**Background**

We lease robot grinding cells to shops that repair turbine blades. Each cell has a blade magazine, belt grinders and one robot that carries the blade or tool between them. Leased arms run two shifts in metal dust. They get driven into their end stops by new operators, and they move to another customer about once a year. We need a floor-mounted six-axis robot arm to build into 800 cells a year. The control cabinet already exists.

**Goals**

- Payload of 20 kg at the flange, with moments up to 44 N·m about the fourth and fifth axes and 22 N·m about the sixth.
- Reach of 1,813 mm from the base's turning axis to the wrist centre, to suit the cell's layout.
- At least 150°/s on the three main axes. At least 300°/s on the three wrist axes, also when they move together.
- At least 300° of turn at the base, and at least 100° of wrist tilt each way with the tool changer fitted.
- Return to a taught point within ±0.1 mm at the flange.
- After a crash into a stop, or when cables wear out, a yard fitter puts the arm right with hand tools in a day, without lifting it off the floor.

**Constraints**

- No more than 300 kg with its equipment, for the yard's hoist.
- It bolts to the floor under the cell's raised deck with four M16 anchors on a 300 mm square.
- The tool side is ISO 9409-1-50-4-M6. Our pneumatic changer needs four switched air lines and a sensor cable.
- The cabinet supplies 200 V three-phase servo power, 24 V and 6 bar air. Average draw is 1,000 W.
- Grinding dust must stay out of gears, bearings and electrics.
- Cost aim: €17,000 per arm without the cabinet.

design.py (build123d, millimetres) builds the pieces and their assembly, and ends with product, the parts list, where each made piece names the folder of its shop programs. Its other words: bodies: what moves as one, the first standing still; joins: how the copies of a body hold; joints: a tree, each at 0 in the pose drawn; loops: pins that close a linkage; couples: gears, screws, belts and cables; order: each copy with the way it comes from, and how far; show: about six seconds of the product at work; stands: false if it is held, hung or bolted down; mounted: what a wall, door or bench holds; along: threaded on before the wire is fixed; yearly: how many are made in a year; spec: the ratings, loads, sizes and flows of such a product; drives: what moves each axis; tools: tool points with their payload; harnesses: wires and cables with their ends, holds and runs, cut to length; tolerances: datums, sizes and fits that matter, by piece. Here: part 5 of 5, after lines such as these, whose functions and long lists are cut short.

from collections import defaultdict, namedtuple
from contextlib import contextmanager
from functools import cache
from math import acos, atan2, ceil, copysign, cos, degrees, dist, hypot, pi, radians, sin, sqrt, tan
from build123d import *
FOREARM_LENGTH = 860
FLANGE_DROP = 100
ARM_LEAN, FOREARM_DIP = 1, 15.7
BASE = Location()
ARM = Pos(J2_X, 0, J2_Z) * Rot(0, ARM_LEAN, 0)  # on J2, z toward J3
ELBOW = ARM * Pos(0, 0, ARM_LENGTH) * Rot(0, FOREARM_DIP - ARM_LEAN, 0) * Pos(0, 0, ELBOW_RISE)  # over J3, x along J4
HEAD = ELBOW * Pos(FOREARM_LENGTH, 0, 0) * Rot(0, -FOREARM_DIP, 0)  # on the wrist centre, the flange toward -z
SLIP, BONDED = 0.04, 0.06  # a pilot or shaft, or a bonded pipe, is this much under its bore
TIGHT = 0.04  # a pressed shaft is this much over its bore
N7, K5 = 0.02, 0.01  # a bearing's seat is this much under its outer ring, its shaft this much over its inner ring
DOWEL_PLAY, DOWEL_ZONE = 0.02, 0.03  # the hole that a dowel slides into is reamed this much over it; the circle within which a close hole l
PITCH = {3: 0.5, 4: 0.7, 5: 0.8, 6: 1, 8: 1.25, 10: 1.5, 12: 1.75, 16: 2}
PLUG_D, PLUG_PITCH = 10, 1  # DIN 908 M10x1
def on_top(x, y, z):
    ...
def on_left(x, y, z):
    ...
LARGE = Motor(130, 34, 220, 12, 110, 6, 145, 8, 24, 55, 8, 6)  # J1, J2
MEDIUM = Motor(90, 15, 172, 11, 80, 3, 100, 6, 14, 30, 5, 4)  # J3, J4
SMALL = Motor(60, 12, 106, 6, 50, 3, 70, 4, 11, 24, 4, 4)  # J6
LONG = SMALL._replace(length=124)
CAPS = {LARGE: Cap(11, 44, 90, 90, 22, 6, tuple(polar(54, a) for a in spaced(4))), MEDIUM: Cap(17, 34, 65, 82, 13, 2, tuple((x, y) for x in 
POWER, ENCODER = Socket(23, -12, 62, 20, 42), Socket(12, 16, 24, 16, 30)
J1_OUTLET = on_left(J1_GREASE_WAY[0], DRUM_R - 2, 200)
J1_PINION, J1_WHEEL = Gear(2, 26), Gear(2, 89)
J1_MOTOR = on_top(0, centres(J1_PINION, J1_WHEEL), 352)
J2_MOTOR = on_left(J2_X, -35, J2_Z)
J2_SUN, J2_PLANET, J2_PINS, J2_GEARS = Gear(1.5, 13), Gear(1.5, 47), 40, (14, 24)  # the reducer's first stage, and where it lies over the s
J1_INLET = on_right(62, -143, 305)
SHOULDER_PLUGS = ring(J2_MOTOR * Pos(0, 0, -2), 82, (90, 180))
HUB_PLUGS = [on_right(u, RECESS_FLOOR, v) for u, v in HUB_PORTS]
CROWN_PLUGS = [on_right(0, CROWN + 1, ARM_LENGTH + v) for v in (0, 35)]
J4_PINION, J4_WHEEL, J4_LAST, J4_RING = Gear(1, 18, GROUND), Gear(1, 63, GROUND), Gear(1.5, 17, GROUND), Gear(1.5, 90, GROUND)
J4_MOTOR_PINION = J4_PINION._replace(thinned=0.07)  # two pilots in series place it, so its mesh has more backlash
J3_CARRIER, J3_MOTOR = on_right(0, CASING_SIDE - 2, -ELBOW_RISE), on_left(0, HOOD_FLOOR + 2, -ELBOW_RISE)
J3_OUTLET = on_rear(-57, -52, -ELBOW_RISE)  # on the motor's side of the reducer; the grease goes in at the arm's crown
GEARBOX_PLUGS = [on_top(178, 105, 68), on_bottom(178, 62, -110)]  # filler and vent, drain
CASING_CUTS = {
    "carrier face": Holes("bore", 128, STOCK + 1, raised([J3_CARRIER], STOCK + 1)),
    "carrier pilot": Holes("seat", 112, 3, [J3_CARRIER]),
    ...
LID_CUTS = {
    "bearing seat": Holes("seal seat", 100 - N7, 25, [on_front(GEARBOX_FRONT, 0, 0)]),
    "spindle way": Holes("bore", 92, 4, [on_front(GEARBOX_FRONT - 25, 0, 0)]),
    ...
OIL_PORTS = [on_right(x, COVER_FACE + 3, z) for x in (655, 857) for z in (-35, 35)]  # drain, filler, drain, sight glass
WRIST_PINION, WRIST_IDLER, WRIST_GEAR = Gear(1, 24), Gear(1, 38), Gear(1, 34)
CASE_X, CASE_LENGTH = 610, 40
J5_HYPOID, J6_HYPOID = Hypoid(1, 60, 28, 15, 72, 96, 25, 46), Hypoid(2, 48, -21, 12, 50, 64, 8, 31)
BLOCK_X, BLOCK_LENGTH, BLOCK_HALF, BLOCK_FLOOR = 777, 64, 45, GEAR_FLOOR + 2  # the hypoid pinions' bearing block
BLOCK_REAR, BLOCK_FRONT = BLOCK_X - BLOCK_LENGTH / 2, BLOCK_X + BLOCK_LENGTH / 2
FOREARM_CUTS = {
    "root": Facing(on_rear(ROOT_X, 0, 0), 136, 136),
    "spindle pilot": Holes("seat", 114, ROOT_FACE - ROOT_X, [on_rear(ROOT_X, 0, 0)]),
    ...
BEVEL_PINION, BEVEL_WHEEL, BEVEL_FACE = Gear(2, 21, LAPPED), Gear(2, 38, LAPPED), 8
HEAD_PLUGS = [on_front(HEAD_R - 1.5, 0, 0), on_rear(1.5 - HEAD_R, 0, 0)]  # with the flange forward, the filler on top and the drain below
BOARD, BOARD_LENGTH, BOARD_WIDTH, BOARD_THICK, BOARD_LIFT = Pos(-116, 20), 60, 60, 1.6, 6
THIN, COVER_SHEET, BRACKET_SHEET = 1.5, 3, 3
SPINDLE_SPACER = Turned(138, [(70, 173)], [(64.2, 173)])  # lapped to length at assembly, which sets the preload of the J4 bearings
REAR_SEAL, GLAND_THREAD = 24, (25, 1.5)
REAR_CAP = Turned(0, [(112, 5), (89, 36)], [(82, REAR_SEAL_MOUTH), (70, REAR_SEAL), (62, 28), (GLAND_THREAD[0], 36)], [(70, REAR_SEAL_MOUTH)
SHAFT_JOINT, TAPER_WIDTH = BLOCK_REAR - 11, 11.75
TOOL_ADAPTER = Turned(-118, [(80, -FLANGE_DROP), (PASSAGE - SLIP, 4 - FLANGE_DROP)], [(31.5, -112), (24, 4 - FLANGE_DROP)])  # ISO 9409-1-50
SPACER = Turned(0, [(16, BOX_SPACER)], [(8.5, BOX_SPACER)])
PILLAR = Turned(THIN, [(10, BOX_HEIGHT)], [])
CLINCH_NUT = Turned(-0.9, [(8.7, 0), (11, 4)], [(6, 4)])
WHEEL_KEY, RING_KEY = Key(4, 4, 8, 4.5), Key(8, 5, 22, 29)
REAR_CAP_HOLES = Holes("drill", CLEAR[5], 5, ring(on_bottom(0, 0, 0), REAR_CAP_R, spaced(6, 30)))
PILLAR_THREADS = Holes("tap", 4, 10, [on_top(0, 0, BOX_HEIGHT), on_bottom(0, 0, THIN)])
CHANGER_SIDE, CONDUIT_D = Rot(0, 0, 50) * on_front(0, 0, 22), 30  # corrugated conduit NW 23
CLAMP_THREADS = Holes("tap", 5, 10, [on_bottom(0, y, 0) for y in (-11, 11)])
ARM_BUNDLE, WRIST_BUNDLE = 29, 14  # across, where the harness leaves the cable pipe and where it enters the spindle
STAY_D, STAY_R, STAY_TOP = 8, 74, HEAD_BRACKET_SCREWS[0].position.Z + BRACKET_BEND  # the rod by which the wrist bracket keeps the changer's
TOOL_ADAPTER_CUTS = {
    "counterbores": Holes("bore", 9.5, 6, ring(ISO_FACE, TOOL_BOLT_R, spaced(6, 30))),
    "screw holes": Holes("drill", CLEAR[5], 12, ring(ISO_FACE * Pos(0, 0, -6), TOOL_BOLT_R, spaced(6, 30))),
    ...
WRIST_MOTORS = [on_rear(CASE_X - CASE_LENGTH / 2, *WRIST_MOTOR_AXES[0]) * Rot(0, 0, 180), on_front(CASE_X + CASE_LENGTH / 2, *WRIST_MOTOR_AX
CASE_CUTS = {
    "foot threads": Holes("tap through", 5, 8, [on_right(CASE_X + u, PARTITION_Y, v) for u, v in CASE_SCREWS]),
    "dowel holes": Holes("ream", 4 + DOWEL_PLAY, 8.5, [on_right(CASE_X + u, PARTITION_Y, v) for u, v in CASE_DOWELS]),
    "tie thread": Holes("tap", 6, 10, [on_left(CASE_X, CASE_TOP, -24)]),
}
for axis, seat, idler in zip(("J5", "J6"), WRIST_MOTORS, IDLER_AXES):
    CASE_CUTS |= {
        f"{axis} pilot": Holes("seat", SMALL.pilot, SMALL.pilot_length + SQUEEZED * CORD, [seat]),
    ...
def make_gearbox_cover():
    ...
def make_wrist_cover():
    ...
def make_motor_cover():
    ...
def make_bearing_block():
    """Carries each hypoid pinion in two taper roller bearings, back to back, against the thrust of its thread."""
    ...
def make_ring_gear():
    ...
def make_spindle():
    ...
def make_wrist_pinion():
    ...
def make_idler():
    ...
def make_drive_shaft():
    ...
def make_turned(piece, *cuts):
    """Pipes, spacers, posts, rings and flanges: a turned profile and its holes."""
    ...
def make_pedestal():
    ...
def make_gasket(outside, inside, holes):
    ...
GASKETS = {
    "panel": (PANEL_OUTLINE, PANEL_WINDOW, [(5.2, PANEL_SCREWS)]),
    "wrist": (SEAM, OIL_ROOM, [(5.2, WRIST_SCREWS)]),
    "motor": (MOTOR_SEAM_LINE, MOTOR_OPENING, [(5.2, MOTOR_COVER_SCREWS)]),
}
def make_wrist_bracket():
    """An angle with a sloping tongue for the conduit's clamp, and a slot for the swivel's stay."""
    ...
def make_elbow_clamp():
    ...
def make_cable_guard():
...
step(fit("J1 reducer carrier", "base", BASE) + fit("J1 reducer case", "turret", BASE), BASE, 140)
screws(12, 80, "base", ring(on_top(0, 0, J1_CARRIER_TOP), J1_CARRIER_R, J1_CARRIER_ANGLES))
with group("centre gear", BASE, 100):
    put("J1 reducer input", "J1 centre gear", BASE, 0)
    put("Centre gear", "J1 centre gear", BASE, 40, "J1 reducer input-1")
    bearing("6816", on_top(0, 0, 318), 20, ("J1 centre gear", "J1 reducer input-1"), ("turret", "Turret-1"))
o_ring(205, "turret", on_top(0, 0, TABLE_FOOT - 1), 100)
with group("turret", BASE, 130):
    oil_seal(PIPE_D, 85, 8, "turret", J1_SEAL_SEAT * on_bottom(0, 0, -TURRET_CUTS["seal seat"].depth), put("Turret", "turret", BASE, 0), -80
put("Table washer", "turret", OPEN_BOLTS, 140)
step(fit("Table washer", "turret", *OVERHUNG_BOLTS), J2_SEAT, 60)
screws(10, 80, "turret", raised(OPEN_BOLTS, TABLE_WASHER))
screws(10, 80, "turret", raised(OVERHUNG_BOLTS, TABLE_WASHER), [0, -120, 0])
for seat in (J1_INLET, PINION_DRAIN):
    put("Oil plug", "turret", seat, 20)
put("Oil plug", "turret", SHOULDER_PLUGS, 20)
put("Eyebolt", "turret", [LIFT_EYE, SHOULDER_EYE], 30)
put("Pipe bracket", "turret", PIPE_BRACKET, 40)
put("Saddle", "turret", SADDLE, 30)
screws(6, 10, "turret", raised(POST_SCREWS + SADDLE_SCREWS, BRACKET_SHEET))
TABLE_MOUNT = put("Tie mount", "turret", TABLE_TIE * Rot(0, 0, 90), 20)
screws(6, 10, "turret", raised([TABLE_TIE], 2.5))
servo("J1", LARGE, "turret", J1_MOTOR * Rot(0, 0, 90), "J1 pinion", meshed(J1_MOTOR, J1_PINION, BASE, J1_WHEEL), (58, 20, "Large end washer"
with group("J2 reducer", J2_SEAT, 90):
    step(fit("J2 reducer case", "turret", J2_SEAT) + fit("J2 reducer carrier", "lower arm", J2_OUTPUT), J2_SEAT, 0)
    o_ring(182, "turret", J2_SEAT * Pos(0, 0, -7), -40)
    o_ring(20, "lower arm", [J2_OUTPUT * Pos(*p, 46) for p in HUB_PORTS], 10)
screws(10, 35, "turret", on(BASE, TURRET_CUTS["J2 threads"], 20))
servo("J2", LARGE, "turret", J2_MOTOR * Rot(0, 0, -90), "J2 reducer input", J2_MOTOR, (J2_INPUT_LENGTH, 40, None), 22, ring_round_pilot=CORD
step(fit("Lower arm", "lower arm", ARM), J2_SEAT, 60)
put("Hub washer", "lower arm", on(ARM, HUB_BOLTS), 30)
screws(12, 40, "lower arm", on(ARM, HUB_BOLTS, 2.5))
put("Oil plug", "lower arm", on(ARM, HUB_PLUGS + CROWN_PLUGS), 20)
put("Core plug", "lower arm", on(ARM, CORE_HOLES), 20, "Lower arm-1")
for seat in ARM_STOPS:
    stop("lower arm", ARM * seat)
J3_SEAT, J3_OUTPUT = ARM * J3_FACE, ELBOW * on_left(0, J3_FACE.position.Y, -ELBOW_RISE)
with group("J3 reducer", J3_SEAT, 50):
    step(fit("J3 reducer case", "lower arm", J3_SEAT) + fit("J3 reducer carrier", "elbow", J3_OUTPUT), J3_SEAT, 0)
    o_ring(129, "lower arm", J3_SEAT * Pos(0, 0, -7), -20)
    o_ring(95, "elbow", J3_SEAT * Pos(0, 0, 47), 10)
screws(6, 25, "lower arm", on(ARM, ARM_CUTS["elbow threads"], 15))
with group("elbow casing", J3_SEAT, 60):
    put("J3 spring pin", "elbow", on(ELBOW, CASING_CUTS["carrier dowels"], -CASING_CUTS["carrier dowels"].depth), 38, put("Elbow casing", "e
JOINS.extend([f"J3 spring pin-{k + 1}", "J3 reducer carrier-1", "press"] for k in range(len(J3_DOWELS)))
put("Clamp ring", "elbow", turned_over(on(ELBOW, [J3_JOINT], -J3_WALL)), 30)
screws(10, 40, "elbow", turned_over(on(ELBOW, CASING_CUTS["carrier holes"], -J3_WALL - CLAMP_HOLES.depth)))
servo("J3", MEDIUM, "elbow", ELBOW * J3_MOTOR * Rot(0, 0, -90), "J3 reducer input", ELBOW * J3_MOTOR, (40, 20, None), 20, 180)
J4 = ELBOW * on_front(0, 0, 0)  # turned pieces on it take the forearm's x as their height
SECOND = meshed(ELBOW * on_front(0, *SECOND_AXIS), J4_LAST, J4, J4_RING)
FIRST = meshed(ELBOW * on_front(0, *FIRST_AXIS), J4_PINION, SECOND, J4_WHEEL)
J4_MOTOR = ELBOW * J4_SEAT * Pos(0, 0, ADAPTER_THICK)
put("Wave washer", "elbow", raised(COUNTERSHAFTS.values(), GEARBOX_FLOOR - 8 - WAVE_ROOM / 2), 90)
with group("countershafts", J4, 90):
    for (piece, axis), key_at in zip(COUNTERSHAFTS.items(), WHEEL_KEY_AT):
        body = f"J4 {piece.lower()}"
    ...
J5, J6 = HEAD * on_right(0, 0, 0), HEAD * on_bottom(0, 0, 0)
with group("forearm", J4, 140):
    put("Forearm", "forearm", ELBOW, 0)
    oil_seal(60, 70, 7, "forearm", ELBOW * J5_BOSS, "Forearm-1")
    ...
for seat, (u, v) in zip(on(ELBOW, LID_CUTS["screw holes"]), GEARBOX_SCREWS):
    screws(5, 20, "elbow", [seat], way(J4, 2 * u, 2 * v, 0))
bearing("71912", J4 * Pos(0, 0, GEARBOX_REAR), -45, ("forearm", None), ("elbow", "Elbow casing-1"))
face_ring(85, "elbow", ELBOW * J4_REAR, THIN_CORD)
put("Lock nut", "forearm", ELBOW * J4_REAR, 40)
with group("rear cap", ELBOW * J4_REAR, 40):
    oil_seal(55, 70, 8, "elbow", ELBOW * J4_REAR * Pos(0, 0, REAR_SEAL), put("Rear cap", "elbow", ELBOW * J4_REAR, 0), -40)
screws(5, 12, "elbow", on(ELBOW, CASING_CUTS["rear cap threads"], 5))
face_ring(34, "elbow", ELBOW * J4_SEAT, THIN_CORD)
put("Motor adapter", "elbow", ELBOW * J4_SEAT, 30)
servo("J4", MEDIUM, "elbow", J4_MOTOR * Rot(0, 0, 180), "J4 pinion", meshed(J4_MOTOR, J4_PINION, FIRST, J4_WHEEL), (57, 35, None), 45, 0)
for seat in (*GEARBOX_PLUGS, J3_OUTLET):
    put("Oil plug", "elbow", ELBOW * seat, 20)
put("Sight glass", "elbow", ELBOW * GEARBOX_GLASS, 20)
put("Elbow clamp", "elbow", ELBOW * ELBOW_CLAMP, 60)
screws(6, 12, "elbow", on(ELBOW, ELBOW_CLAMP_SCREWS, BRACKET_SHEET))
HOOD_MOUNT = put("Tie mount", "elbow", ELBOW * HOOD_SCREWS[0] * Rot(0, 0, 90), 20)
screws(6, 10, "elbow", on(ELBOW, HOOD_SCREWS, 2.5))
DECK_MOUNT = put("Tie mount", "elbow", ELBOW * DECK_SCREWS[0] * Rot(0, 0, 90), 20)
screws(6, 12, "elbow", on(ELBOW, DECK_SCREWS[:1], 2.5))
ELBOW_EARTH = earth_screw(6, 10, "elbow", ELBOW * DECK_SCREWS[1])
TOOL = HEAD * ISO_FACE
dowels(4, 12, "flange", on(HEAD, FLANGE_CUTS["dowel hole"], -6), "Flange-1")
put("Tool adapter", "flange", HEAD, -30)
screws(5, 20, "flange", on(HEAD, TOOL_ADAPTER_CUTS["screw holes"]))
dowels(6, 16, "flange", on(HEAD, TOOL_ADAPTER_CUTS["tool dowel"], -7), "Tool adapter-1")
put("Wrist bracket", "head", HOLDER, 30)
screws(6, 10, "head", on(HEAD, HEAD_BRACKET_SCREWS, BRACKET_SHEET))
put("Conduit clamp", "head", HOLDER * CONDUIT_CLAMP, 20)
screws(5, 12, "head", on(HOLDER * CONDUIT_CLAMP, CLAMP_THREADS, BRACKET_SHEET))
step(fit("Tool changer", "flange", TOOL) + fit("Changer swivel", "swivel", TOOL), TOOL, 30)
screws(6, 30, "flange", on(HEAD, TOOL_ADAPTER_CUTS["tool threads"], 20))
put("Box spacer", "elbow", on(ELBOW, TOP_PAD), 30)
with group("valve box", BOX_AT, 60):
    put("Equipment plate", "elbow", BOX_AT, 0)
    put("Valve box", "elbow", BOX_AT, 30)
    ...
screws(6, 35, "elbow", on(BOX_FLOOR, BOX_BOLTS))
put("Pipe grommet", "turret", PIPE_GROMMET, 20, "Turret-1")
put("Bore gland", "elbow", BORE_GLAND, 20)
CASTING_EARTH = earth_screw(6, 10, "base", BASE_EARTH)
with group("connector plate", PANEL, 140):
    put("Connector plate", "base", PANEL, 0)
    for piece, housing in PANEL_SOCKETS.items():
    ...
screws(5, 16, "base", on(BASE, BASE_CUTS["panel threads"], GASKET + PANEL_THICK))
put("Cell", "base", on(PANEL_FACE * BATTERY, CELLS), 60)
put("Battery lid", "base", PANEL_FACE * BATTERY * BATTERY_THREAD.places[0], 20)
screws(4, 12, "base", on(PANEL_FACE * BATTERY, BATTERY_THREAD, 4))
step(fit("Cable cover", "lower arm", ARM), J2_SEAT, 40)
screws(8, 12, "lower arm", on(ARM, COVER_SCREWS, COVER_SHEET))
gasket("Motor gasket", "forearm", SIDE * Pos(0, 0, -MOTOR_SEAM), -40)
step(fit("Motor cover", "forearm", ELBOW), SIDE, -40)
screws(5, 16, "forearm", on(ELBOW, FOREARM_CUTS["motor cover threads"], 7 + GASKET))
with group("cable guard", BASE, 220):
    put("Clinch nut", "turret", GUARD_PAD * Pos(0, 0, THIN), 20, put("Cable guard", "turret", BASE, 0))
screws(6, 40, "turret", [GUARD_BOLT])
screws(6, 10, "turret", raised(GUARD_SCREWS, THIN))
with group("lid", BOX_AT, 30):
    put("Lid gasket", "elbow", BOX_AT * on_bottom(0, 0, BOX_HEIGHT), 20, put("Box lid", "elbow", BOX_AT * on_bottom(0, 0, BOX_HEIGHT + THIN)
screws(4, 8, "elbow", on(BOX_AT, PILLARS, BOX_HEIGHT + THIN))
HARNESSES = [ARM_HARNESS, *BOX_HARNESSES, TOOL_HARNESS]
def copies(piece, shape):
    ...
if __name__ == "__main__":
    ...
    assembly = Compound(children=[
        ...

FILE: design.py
        *copies("Idler", make_idler()),  # Idler
        *copies("Needle bearing", make_ring(8 + SLIP, 12 + TIGHT, 10)),  # Needle bearing
        *copies("Thrust washer", make_ring(8.1, 21, 1)),  # Thrust washer
        *copies("Dowel 8x40", make_dowel(8 + K5, CASE_LENGTH)),  # Dowel 8x40
        *copies("O ring 45x2.5", make_o_ring(45, 2.5)),  # O ring 45x2.5
        *copies("Long motor housing", make_motor_housing(LONG)),  # Long motor housing
        *copies("Long motor stator", make_stator(LONG)),  # Long motor stator
        *copies("Long motor brake", make_brake(LONG)),  # Long motor brake
        *copies("Long motor encoder", make_encoder(LONG)),  # Long motor encoder
        *copies("Long motor rotor", make_rotor(LONG)),  # Long motor rotor
        *copies("Small motor housing", make_motor_housing(SMALL)),  # Small motor housing
        *copies("Small motor stator", make_stator(SMALL)),  # Small motor stator
        *copies("Small motor brake", make_brake(SMALL)),  # Small motor brake
        *copies("Small motor encoder", make_encoder(SMALL)),  # Small motor encoder
        *copies("Small motor rotor", make_rotor(SMALL)),  # Small motor rotor
        *copies("Wrist pinion", make_wrist_pinion()),  # Wrist pinion
        *copies("Sealing screw M4x12", make_screw(4, 12)),  # Sealing screw M4x12
        *copies("Sealing screw M5x14", make_screw(5, 14)),  # Sealing screw M5x14
        *copies("Dowel 4x12", make_dowel(4, 12)),  # Dowel 4x12
        *copies("Pedestal", make_pedestal()),  # Pedestal
        *copies("Bearing block", make_bearing_block()),  # Bearing block
        *copies("Bearing 30202 inner", make_taper_race(*BEARINGS["30202"][:3], True)),  # Bearing 30202 inner
        *copies("Bearing 30202 outer", make_taper_race(*BEARINGS["30202"][:3], False)),  # Bearing 30202 outer
        *copies("J5 hypoid pinion", make_hypoid_pinion(J5_HYPOID)),  # J5 hypoid pinion
        *copies("J6 hypoid pinion", make_hypoid_pinion(J6_HYPOID, (J6_HYPOID.pitch_d, FOREARM_LENGTH - 26.5))),  # J6 hypoid pinion
        *copies("Pinion nut", make_lock_nut(15, 21, 25, 9)),  # Pinion nut
        *copies("Bearing 6802 inner", make_race(*BEARINGS["6802"][:3], True)),  # Bearing 6802 inner
        *copies("Bearing 6802 outer", make_race(*BEARINGS["6802"][:3], False)),  # Bearing 6802 outer
        *copies("Drive shaft", make_drive_shaft()),  # Drive shaft
        *copies("Spring pin", make_ring(1.9, 3 + 2 * TIGHT, 14)),  # Spring pin
        *copies("Sealing screw M5x20", make_screw(5, 20)),  # Sealing screw M5x20
        *copies("Sealing screw M6x20", make_screw(6, 20)),  # Sealing screw M6x20
        *copies("Wrist gasket", make_gasket(*GASKETS["wrist"])),  # Wrist gasket
        *copies("Wrist cover", make_wrist_cover()),  # Wrist cover
        *copies("Sight glass", make_oil_plug(True)),  # Sight glass
        *copies("Spindle", make_spindle()),  # Spindle
        *copies("Ring key", make_key(RING_KEY)),  # Ring key
        *copies("Gearbox cover", make_gearbox_cover()),  # Gearbox cover
        *copies("Bearing 71914 inner", make_race(*BEARINGS["71914"][:3], True)),  # Bearing 71914 inner
        *copies("Bearing 71914 outer", make_race(*BEARINGS["71914"][:3], False)),  # Bearing 71914 outer
        *copies("Oil seal 80x100x8", make_oil_seal(80, 100, 8)),  # Oil seal 80x100x8
        *copies("Ring gear", make_ring_gear()),  # Ring gear
        *copies("Spindle spacer", make_turned(SPINDLE_SPACER)),  # Spindle spacer
        *copies("Dowel 6x16", make_dowel(6, 16)),  # Dowel 6x16
        *copies("Screw M5x20", make_screw(5, 20)),  # Screw M5x20
        *copies("O ring 85x1.5", make_o_ring(85, 1.5)),  # O ring 85x1.5
        *copies("Lock nut", make_lock_nut(60, 69, 80, 14)),  # Lock nut
        *copies("Rear cap", make_turned(REAR_CAP, REAR_CAP_HOLES)),  # Rear cap
        *copies("Oil seal 55x70x8", make_oil_seal(55, 70, 8)),  # Oil seal 55x70x8
        *copies("Screw M5x12", make_screw(5, 12)),  # Screw M5x12
        *copies("Elbow clamp", make_elbow_clamp()),  # Elbow clamp
        *copies("Screw M6x12", make_screw(6, 12)),  # Screw M6x12
        *copies("Bore gland", make_bulkhead(GLAND_THREAD[0], 32, 30, 20, 0, WRIST_BUNDLE)),  # Bore gland
        *copies("Tool adapter", make_turned(TOOL_ADAPTER, *TOOL_ADAPTER_CUTS.values())),  # Tool adapter
        *copies("Tool changer", make_tool_changer()),  # Tool changer
        *copies("Changer swivel", make_changer_swivel()),  # Changer swivel
        *copies("Screw M6x30", make_screw(6, 30)),  # Screw M6x30
        *copies("Wrist bracket", make_wrist_bracket()),  # Wrist bracket
        *copies("Box spacer", make_turned(SPACER)),  # Box spacer
        *copies("Equipment plate", make_equipment_plate()),  # Equipment plate
        *copies("Valve box", make_valve_box()),  # Valve box
        *copies("Pillar", make_turned(PILLAR, PILLAR_THREADS)),  # Pillar
        *copies("Screw M4x16", make_screw(4, 16)),  # Screw M4x16
        *copies("Earth lock washer M4", make_lock_washer(4.3, 8)),  # Earth lock washer M4
        *copies("Air elbow", make_bulkhead(12, 15, 12, 22, 20, 6)),  # Air elbow
        *copies("Signal elbow", make_bulkhead(20, 27, 22, 32, 40, 8)),  # Signal elbow
        *copies("Panel nut M20", make_panel_nut(20, 24)),  # Panel nut M20
        *copies("Silencer", make_bulkhead(12, 17, 16, 18, 0, 3)),  # Silencer
        *copies("Conduit gland", make_bulkhead(25, 38, 38, 24, 0, CONDUIT_D)),  # Conduit gland
        *copies("Conduit clamp", make_conduit_clamp()),  # Conduit clamp
        *copies("Panel nut M25", make_panel_nut(25, 30)),  # Panel nut M25
        *copies("Valve block", make_valve_block()),  # Valve block
        *copies("Board spacer", make_ring(3.2, 7, BOARD_LIFT)),  # Board spacer
        *copies("Interface board", make_interface_board()),  # Interface board
        *copies("Screw M3x14", make_screw(3, 14)),  # Screw M3x14
        *copies("Screw M6x35", make_screw(6, 35)),  # Screw M6x35
        *copies("Cable cover", make_cable_cover()),  # Cable cover
        *copies("Screw M8x12", make_screw(8, 12)),  # Screw M8x12
        *copies("Motor gasket", make_gasket(*GASKETS["motor"])),  # Motor gasket
        *copies("Motor cover", make_motor_cover()),  # Motor cover
        *copies("Cable guard", make_cable_guard()),  # Cable guard
        *copies("Clinch nut", make_turned(CLINCH_NUT)),  # Clinch nut
        *copies("Screw M6x40", make_screw(6, 40)),  # Screw M6x40
        *copies("Box lid", make_box_lid()),  # Box lid
        *copies("Lid gasket", make_lid_gasket()),  # Lid gasket
        *copies("Screw M4x8", make_screw(4, 8)),  # Screw M4x8
    ])


# ================================================================ product
YELLOW, BLACK, RED = "#e8c414 paint", "#1c1c1e paint", "#c8242c plastic"
GEAR_STEEL, SHEET, PLATE = "case-hardening steel 16MnCr5", "steel DC01", "structural steel S355"
MADE = {
    ("cast iron", "#2b2829 paint"): ["Base"],
    ("ductile iron", YELLOW): ["Turret", "Lower arm", "Wrist head"],
    ("aluminium A356", YELLOW): ["Elbow casing", "Gearbox cover", "Forearm", "Wrist cover", "Motor cover"],
    (GEAR_STEEL, "steel"): ["Centre gear", "J1 pinion", "J4 pinion", "First countershaft", "Second countershaft", "Counter wheel", "Ring gear", "Wrist pinion", "Idler", "Drive shaft"],
    ("alloy steel 42CrMo4", "blackened steel"): ["Spindle", "Stop post"],
    ("steel C45", "blackened steel"): ["Cable pipe", "Clamp ring", "Spindle spacer", "Rear cap", "Bearing ring", "Nose", "Wrist pipe"],
    ("steel C45", "zinc steel"): ["Flange"],
    ("ductile iron", "steel"): ["Bearing block"],
    ("aluminium 6061-T6", "aluminium"): ["Drive case", "Pedestal", "Tool adapter", "Box spacer", "Pillar"],
    ("aluminium 6061-T6", BLACK): ["Motor adapter"],
    (SHEET, YELLOW): ["Cable guard", "Valve box", "Box lid"],
    (SHEET, BLACK): ["Base tray"],
    (SHEET, "steel"): ["J5 web shim"],
    (PLATE, YELLOW): ["Cable cover", "Elbow clamp", "Saddle"],
    (PLATE, BLACK): ["Connector plate", "Base bracket", "Pipe bracket", "Wrist bracket"],
    ("aluminium 5052-H32", "#55524a paint"): ["Equipment plate"],
    ("PC", RED): ["Large encoder cap", "Medium encoder cap"],
    ("rubber NBR", "black rubber"): ["Panel gasket", "Wrist gasket", "Motor gasket", "Stop buffer"],
    ("foam", "black rubber"): ["Lid gasket"],
    ("FR4", "green plastic"): ["Interface board"],
}


def bought(name, grams, finish="steel", material="steel C45", threads=()):
    return {"bought": name, "grams": grams, "finish": finish, "material": material, **({"threads": list(threads)} if threads else {})}


def thread(male, d, pitch, place, length):
    return {"male": male, "d": d, "pitch": pitch, "from": point(place, 0, 0, 0), "to": point(place, 0, 0, length)}


def tapped(holes):
    return [thread(False, holes.d, PITCH[holes.d], place, -holes.depth) for place in holes.places]


def motor_pieces(motor, name, grams):
    outer = tapped(cap_threads(motor)) + [thread(True, s.d, 1, socket_place(motor, s), 8) for s in (POWER, ENCODER)] if motor in CAPS else []
    parts = {"housing": (0.22, BLACK, "aluminium A380", outer), "stator": (0.40, "copper", "copper"), "rotor": (0.23, "steel", "steel C45", tapped(shaft_thread(motor))),
             "brake": (0.13, "zinc steel"), "encoder": (0.02, "black plastic", "PBT-GF30")}
    return {f"{MOTOR_NAMES[motor]} {part}": bought(name, round(grams * share), *rest) for part, (share, *rest) in parts.items()}


# The reducers have their series' diameters, ratings and ratios; bolt patterns, O-ring grooves and input gears are made to the robot maker's order
J1_REDUCER, J2_REDUCER, J3_REDUCER = "hollow cycloidal reducer RV-100C, 36.75:1, 980 N m", "cycloidal reducer RV-125N, 145.6:1, 1225 N m", "cycloidal reducer RV-42N, 126:1, 412 N m"
# A gear works cuts, hardens and laps these to the maker's drawing
J5_SET, J6_SET, BEVEL_SET = "hypoid gear pair (face worm), lapped, 60:1, offset 28", "hypoid gear pair (face worm), lapped, 48:2, offset 21", "straight bevel gear pair, lapped, module 2, 21:38"

PINION_THREAD = thread(True, 15, 1, on_top(0, 0, SHAFT_JOINT), BLOCK_REAR - SHAFT_JOINT)
BATTERY_BOX = "battery holder for 4 C cells, 6 V, with a 0.5 A resettable fuse and solder tags"
CHANGER = "pneumatic swivel tool changer, robot side, 25 kg, ISO 9409-1-50-4-M6, four air ways, a 24 V slip ring and lock sensors"
BOUGHT = {
    **motor_pieces(LARGE, "AC servo motor 200 V 2.7 kW, 12 N m, 4500 rpm, with 24 V brake of 12 N m, absolute encoder and shaft oil seal", 13000),
    **motor_pieces(MEDIUM, "AC servo motor 200 V 1.2 kW, 4 N m, 4000 rpm, with 24 V brake of 5 N m, absolute encoder and shaft oil seal", 5200),
    **motor_pieces(LONG, "AC servo motor 200 V 600 W, 1.9 N m, 6000 rpm, with 24 V brake of 1.9 N m, absolute encoder and shaft oil seal", 1950),
    **motor_pieces(SMALL, "AC servo motor 200 V 400 W, 1.3 N m, 6000 rpm, with 24 V brake of 1.3 N m, absolute encoder and shaft oil seal", 1500),
    "J1 reducer case": bought(J1_REDUCER, 9200, "blackened steel", threads=tapped(J1_CASE_THREADS)),
    "J1 reducer carrier": bought(J1_REDUCER, 9400),
    "J1 reducer input": bought(J1_REDUCER, 900),
    "J2 reducer case": bought(J2_REDUCER, 4500, "blackened steel"),
    "J2 reducer carrier": bought(J2_REDUCER, 9400, threads=tapped(J2_CARRIER_THREADS)),
    "J2 reducer input": bought(J2_REDUCER, 280),
    "J3 reducer case": bought(J3_REDUCER, 2000, "blackened steel"),
    "J3 reducer carrier": bought(J3_REDUCER, 4300, threads=tapped(J3_CARRIER_THREADS)),
    "J3 reducer input": bought(J3_REDUCER, 170),
    "J5 hypoid pinion": bought(J5_SET, 154, threads=[PINION_THREAD]),
    "J5 hypoid wheel": bought(J5_SET, 303),
    "J6 hypoid pinion": bought(J6_SET, 156, threads=[PINION_THREAD]),
    "J6 hypoid wheel": bought(J6_SET, 138),
    "Bevel pinion": bought(BEVEL_SET, 124, threads=tapped(BEVEL_END_THREAD)),
    "Bevel wheel": bought(BEVEL_SET, 578, threads=tapped(BEVEL_THREADS)),
    "Needle bearing": bought("drawn cup needle bearing HK0810", 3),
    "Dowel 8x40": bought("hardened and ground dowel pin ISO 8734 A 8 m6 x 40, 60 HRC", 16, material="bearing steel 100Cr6"),
    "Thrust washer": bought("hardened thrust washer AS 0821", 2, material="bearing steel 100Cr6"),
    "Bearing spacer": bought("ground spacer ring 15x20x5, picked to preload the pair of 7002A", 5.4),
    "J5 shim": bought("shim ring 50x58x0.3", 1.6, material="spring steel"),
    "J6 shim": bought("shim ring DIN 988 14x20x0.3", 0.4, material="spring steel"),
    "Bevel pinion shim": bought("shim ring 15x20x0.3", 0.3, material="spring steel"),
    "Bevel wheel shim": bought("shim ring 70x75x0.3", 1.3, material="spring steel"),
    "Case O ring": bought("O-ring ISO 3601, bore 73, cord 1.5, laid in an oblong groove", 0.5, "black rubber", "rubber NBR"),
    "Pinion nut": bought("lock nut KMK 2, M15x1, with locking screw", 18, threads=[thread(False, 15, 1, BASE, 9)]),
    "Lock nut": bought("lock nut KMK 12, M60x2, with locking screw", 210, threads=[thread(False, 60, 2, BASE, 14)]),
    "Wave washer": {**bought("wave spring washer 21x27x0.3, free height 3, for a 6001 bearing", 0.5, "blackened steel", "spring steel"), "flexible": True},
    "Wheel key": bought("parallel key DIN 6885 A 4x4x8", 1),
    "Ring key": bought("parallel key DIN 6885-3 A 8x5x22", 6),
    "Spring pin": bought("slotted spring pin ISO 8752 3x14", 0.5, "blackened steel", "spring steel"),
    "J3 spring pin": bought("slotted spring pin ISO 8752 12x28", 16, "blackened steel", "spring steel"),
    "Hub washer": bought("hardened washer 13x20x2.5 for cap screws of class 12.9, 45 HRC", 3.6, "blackened steel"),
    "Table washer": bought("hardened washer 10.5x18x2 for cap screws of class 12.9, 45 HRC", 2.6, "blackened steel"),
    "Clinch nut": {"bought": "CLINCH M6"},
    "Large end washer": bought("shaft end washer 6.4x28x3", 14),
    "Small end washer": bought("shaft end washer 4.3x17x3", 5),
    "Oil plug": bought("screw plug DIN 908 M10x1 with sealing ring", 7, "blackened steel", threads=[thread(True, PLUG_D, PLUG_PITCH, BASE, -8)]),
    "Sight glass": bought("oil sight glass M10x1", 6, "blackened steel", threads=[thread(True, PLUG_D, PLUG_PITCH, BASE, -8)]),
    "Core plug": bought("ribbed sealing plug 40", 6, "black plastic", "LDPE"),
    "End cap": bought("steel-cored sealing end cap 50x7", 16, "black rubber", "rubber NBR"),
    "Eyebolt": bought("eyebolt DIN 580 M16", 280, "zinc steel", threads=[thread(True, 16, PITCH[16], BASE, -27)]),
    "Power plug": bought("angled power plug M23, 6 pins, 28 A", 110, "black plastic", "zinc", [thread(False, POWER.d, 1, BASE, 8)]),
    "Encoder plug": bought("angled screened plug M12, 8 pins", 25, "black plastic", "zinc", [thread(False, ENCODER.d, 1, BASE, 8)]),
    "Power socket": bought("heavy-duty bulkhead socket size 16B, 40 pins, 500 V 16 A", 260, "grey paint", "aluminium A380"),
    "Panel socket": bought("heavy-duty bulkhead socket size 10B, 42 pins, 250 V 10 A", 190, "grey paint", "aluminium A380"),
    "Battery holder": bought(BATTERY_BOX, 70, "black plastic", "ABS", tapped(BATTERY_THREAD)),
    "Battery lid": bought("contact lid for a holder of 4 C cells", 15, "black plastic", "ABS"),
    "Cell": bought("alkaline cell C (LR14) 1.5 V", 68),
    "Air union": bought("push-in bulkhead union for 6 mm tube", 22, "nickel", "brass C360", [thread(True, 12, 1, BASE, -12)]),
    "Air elbow": bought("push-in bulkhead elbow for 6 mm tube", 28, "nickel", "brass C360", [thread(True, 12, 1, BASE, -12)]),
    "Silencer": bought("vent silencer M12x1", 8, "black plastic", "PA6", [thread(True, 12, 1, BASE, -12)]),
    "Signal elbow": bought("angled bulkhead connector M20, 8 pins, with its plug", 85, "grey paint", "zinc", [thread(True, 20, 1.5, BASE, -12)]),
    "Conduit clamp": bought("hinged conduit clamp NW 23 with two M5 inserts", 20, "black plastic", "PA6", tapped(CLAMP_THREADS)),
    "Conduit gland": bought("straight conduit fitting M25, NW 23", 24, "black plastic", "PA6", [thread(True, 25, 1.5, BASE, -12)]),
    **{f"Panel nut M{d}": bought(f"panel nut M{d}x{pitch}", grams, "nickel", "brass C360", [thread(False, d, pitch, BASE, 4)]) for d, pitch, grams in ((12, 1, 2.5), (20, 1.5, 6), (25, 1.5, 9))},
    "Bore gland": bought("split cable gland M25 with a slit multi-hole insert, IP54", 22, "black plastic", "PA6", [thread(True, *GLAND_THREAD, BASE, -12)]),
    "Pipe grommet": bought("slit multi-hole cable grommet for a 50 mm hole, IP54", 28, "black rubber", "rubber NBR"),
    "Earth bar": bought("brass earth bar, 12 ways to 6 mm2", 70, "brass", "brass C360"),
    "Tie mount": bought("cable tie mount for an M6 screw", 3, "black plastic", "PA6"),
    "Valve block": bought("manifold with two 5/2 solenoid valves, 24 V 1 W", 290, "aluminium", "aluminium 6061-T6"),
    "Board spacer": bought("nylon spacer 3.2x7x6", 0.3, "white plastic", "PA6"),
    "Tool changer": bought(CHANGER, 800, "#26262a paint", "aluminium 7075-T6"),
    "Changer swivel": bought(CHANGER, 450, "#26262a paint", "aluminium 7075-T6"),
}


def hinge(name, parent, child, place, travel=None, drawn_at=0):
    return {"name": name, "type": "hinge", "on": parent, "moves": child, "at": point(place, 0, 0, 0), "axis": way(place), **({"range": [round(a - drawn_at, 1) for a in travel]} if travel else {})}


def wheel(body, parent, place):
    return hinge(body, parent, body, place)


def couple(follows, drive, ratio, follower, driver, unit=False):
    return {"follows": follows, "drive": drive, "ratio": ratio, "between": [follower, driver], **({"unit": True} if unit else {})}


def drive(joint, motor, copy, rated, peak, speed, **more):
    return {"joint": joint, "by": [f"{MOTOR_NAMES[motor]} {part}-{copy}" for part in ("stator", "rotor")], "rated": rated, "peak": peak, "speed": speed, "brake": True, **more}


def fill(lubricant, inlet, outlet):
    return {"of": lubricant, "bar": 0.3, "in": point(inlet, 0, 0, -10), "out": point(outlet, 0, 0, -10), "bore": 2}


def placed(*patterns):
    """Dowel holes that are held close to their places."""
    return {"features": [{"at": point(place, 0, 0, -holes.depth / 2), "d": holes.d, "position": DOWEL_ZONE} for holes in patterns for place in holes.places]}


product = {
    "name": "Six-axis industrial robot arm, 20 kg, 1813 mm",
    "yearly": 800,
    "pieces": {**{name: {"folder": name.lower().replace(" ", "_"), "material": material, "finish": finish} for (material, finish), names in MADE.items() for name in names}, **BOUGHT, **STANDARD},
    "bodies": BODIES,
    "joins": JOINS,
    "joints": [
        hinge("J1", "base", "turret", on_top(0, 0, 250), (-170, 170)),
        hinge("J2", "turret", "lower arm", ARM * on_left(0, -100, 0), (-100, 160), ARM_LEAN),
        hinge("J3", "lower arm", "elbow", J3_SEAT * Pos(0, 0, 15), (-195, 85), FOREARM_DIP - ARM_LEAN),
        hinge("J4", "elbow", "forearm", J4 * Pos(0, 0, 170), (-200, 200)),
        # The bare wrist has this whole range; with the tool changer on, the controller stops J5 at 120 degrees each way
        hinge("J5", "forearm", "head", HEAD * on_left(0, -61, 0), (-180, 180), 90 - FOREARM_DIP),
        hinge("J6", "head", "flange", J6 * Pos(0, 0, 56), (-450, 450)),
        wheel("J1 centre gear", "turret", on_top(0, 0, 323)),
        wheel("swivel", "flange", TOOL * Pos(0, 0, 21)),
        wheel("J1 rotor", "turret", J1_MOTOR),
        wheel("J2 rotor", "turret", J2_MOTOR),
        wheel("J3 rotor", "elbow", ELBOW * J3_MOTOR),
        wheel("J4 second countershaft", "elbow", SECOND * Pos(0, 0, 170)),
        wheel("J4 first countershaft", "elbow", FIRST * Pos(0, 0, 170)),
        wheel("J4 rotor", "elbow", J4_MOTOR * Rot(180, 0, 0)),
        wheel("J6 bevel shaft", "head", J5 * Pos(0, 0, 60)),
        *[wheel(f"{axis} drive shaft", "forearm", shaft * Pos(0, 0, BLOCK_X)) for axis, shaft in zip(("J5", "J6"), SHAFTS)],
        *[wheel(f"{axis} idler", "forearm", idler) for axis, idler in zip(("J5", "J6"), IDLERS)],
        wheel("J5 rotor", "forearm", ELBOW * WRIST_MOTORS[0] * Rot(180, 0, 0)),
        wheel("J6 rotor", "forearm", ELBOW * WRIST_MOTORS[1]),
    ],
    "loops": [{"between": ["head", "swivel"], "type": "slot", "at": point(HEAD, 0, STAY_R, STAY_TOP - BRACKET_SHEET / 2), "axis": way(HEAD), "along": way(HEAD, 0, 1, 0)}],
    "couples": [
        couple("J1 centre gear", "J1", -36.75, "J1 reducer input-1", "J1 reducer carrier-1", unit=True),
        couple("J1 rotor", "J1 centre gear", -J1_WHEEL.teeth / J1_PINION.teeth, "J1 pinion-1", "Centre gear-1"),
        couple("J2 rotor", "J2", 1 + J2_PINS * J2_PLANET.teeth / J2_SUN.teeth, "J2 reducer input-1", "J2 reducer carrier-1", unit=True),
        couple("J3 rotor", "J3", 125, "J3 reducer input-1", "J3 reducer carrier-1", unit=True),  # one less than the reducer's ratio: the motor rides on the carrier
        couple("J4 second countershaft", "J4", -J4_RING.teeth / J4_LAST.teeth, "Second countershaft-1", "Ring gear-1"),
        couple("J4 first countershaft", "J4 second countershaft", -J4_WHEEL.teeth / J4_PINION.teeth, "First countershaft-1", "Counter wheel-2"),
        couple("J4 rotor", "J4 first countershaft", -J4_WHEEL.teeth / J4_MOTOR_PINION.teeth, "J4 pinion-1", "Counter wheel-1"),
        couple("J5 drive shaft", "J5", J5_HYPOID.teeth / J5_HYPOID.starts, "J5 hypoid pinion-1", "J5 hypoid wheel-1"),
        couple("J6 bevel shaft", "J6", -BEVEL_WHEEL.teeth / BEVEL_PINION.teeth, "Bevel pinion-1", "Bevel wheel-1"),
        # The J6 wheel turns on the J5 axis, so tilting J5 turns this shaft too, which the controller cancels; a couple has one driver
        couple("J6 drive shaft", "J6 bevel shaft", -J6_HYPOID.teeth / J6_HYPOID.starts, "J6 hypoid pinion-1", "J6 hypoid wheel-1"),
        *[couple(f"{axis} idler", f"{axis} drive shaft", -WRIST_GEAR.teeth / WRIST_IDLER.teeth, f"Idler-{k}", f"Drive shaft-{k}") for k, axis in ((1, "J5"), (2, "J6"))],
        *[couple(f"{axis} rotor", f"{axis} idler", -WRIST_IDLER.teeth / WRIST_PINION.teeth, f"Wrist pinion-{k}", f"Idler-{k}") for k, axis in ((1, "J5"), (2, "J6"))],
    ],
    "drives": [
        drive("J1", LARGE, 1, 980, 2450, 195),
        drive("J2", LARGE, 2, 1225, 3060, 175),
        drive("J3", MEDIUM, 1, 412, 1030, 180),
        drive("J4", MEDIUM, 2, 110, 190, 360),
        drive("J5", LONG, 1, 60, 120, 360),
        drive("J6", SMALL, 1, 40, 60, 550, **{"with": "J5"}),
    ],
    "tools": [{"on": "Flange-1", "at": point(HEAD, 0, 0, -FLANGE_DROP), "payload_kg": 20}],
    "tolerances": {
        "Elbow casing": placed(CASING_CUTS["dowel holes"]),
        "Gearbox cover": placed(LID_CUTS["dowel holes"]),
        "Forearm": placed(FOREARM_CUTS["case dowels"]),
        "Drive case": placed(CASE_CUTS["dowel holes"]),
    },
    "harnesses": HARNESSES,
    "order": ORDER[0],
    "show": [
        {"move": {"J1": -35, "J2": 24, "J3": 8, "J5": -32, "J6": -150}, "seconds": 1.2},
        {"move": {"J1": -20, "J2": 0, "J3": -10, "J5": 10, "J6": 0}, "seconds": 0.8},
        {"move": {"J1": 140, "J2": 18, "J3": -22, "J4": 60, "J5": -40, "J6": 180}, "seconds": 1.6},
        {"move": {"J1": 128, "J2": 26, "J3": -14, "J4": -60, "J5": -25, "J6": -120}, "seconds": 1.2},
        {"move": {"J1": 140, "J2": 18, "J3": -30, "J4": 45, "J5": -70, "J6": 140}, "seconds": 1.2},
        {"move": {"J1": 0, "J2": 0, "J3": 0, "J4": 0, "J5": 0, "J6": 0}, "seconds": 1.5},
    ],
    "stands": False,
    "mounted": ["Base-1"],
    # 251 kg for the arm, and an estimated 6 kg for the valve box and the tool changer
    "spec": {"grams": 257000, "volts": 200, "watts": 1000, "mates": [["Tool adapter-1", "PCD 50"], ["Base-1", "holes 300"]],
             # each grease or oil room, from its filler to its outlet; the air's way is the hoses of the harnesses
             "flows": [fill("grease", J1_INLET, J1_OUTLET), fill("grease", SHOULDER_PLUGS[0], ARM * HUB_PLUGS[0]), fill("grease", ARM * CROWN_PLUGS[0], ELBOW * J3_OUTLET),
                       fill("oil", *on(ELBOW, GEARBOX_PLUGS)), fill("oil", ELBOW * OIL_PORTS[1], ELBOW * OIL_PORTS[2]), fill("oil", *on(HEAD, HEAD_PLUGS))],
             "loads": [{"on": "Flange-1", "newtons": 200}, {"joint": "J4", "newton_metres": 44}, {"joint": "J5", "newton_metres": 44}, {"joint": "J6", "newton_metres": 22}]},
}
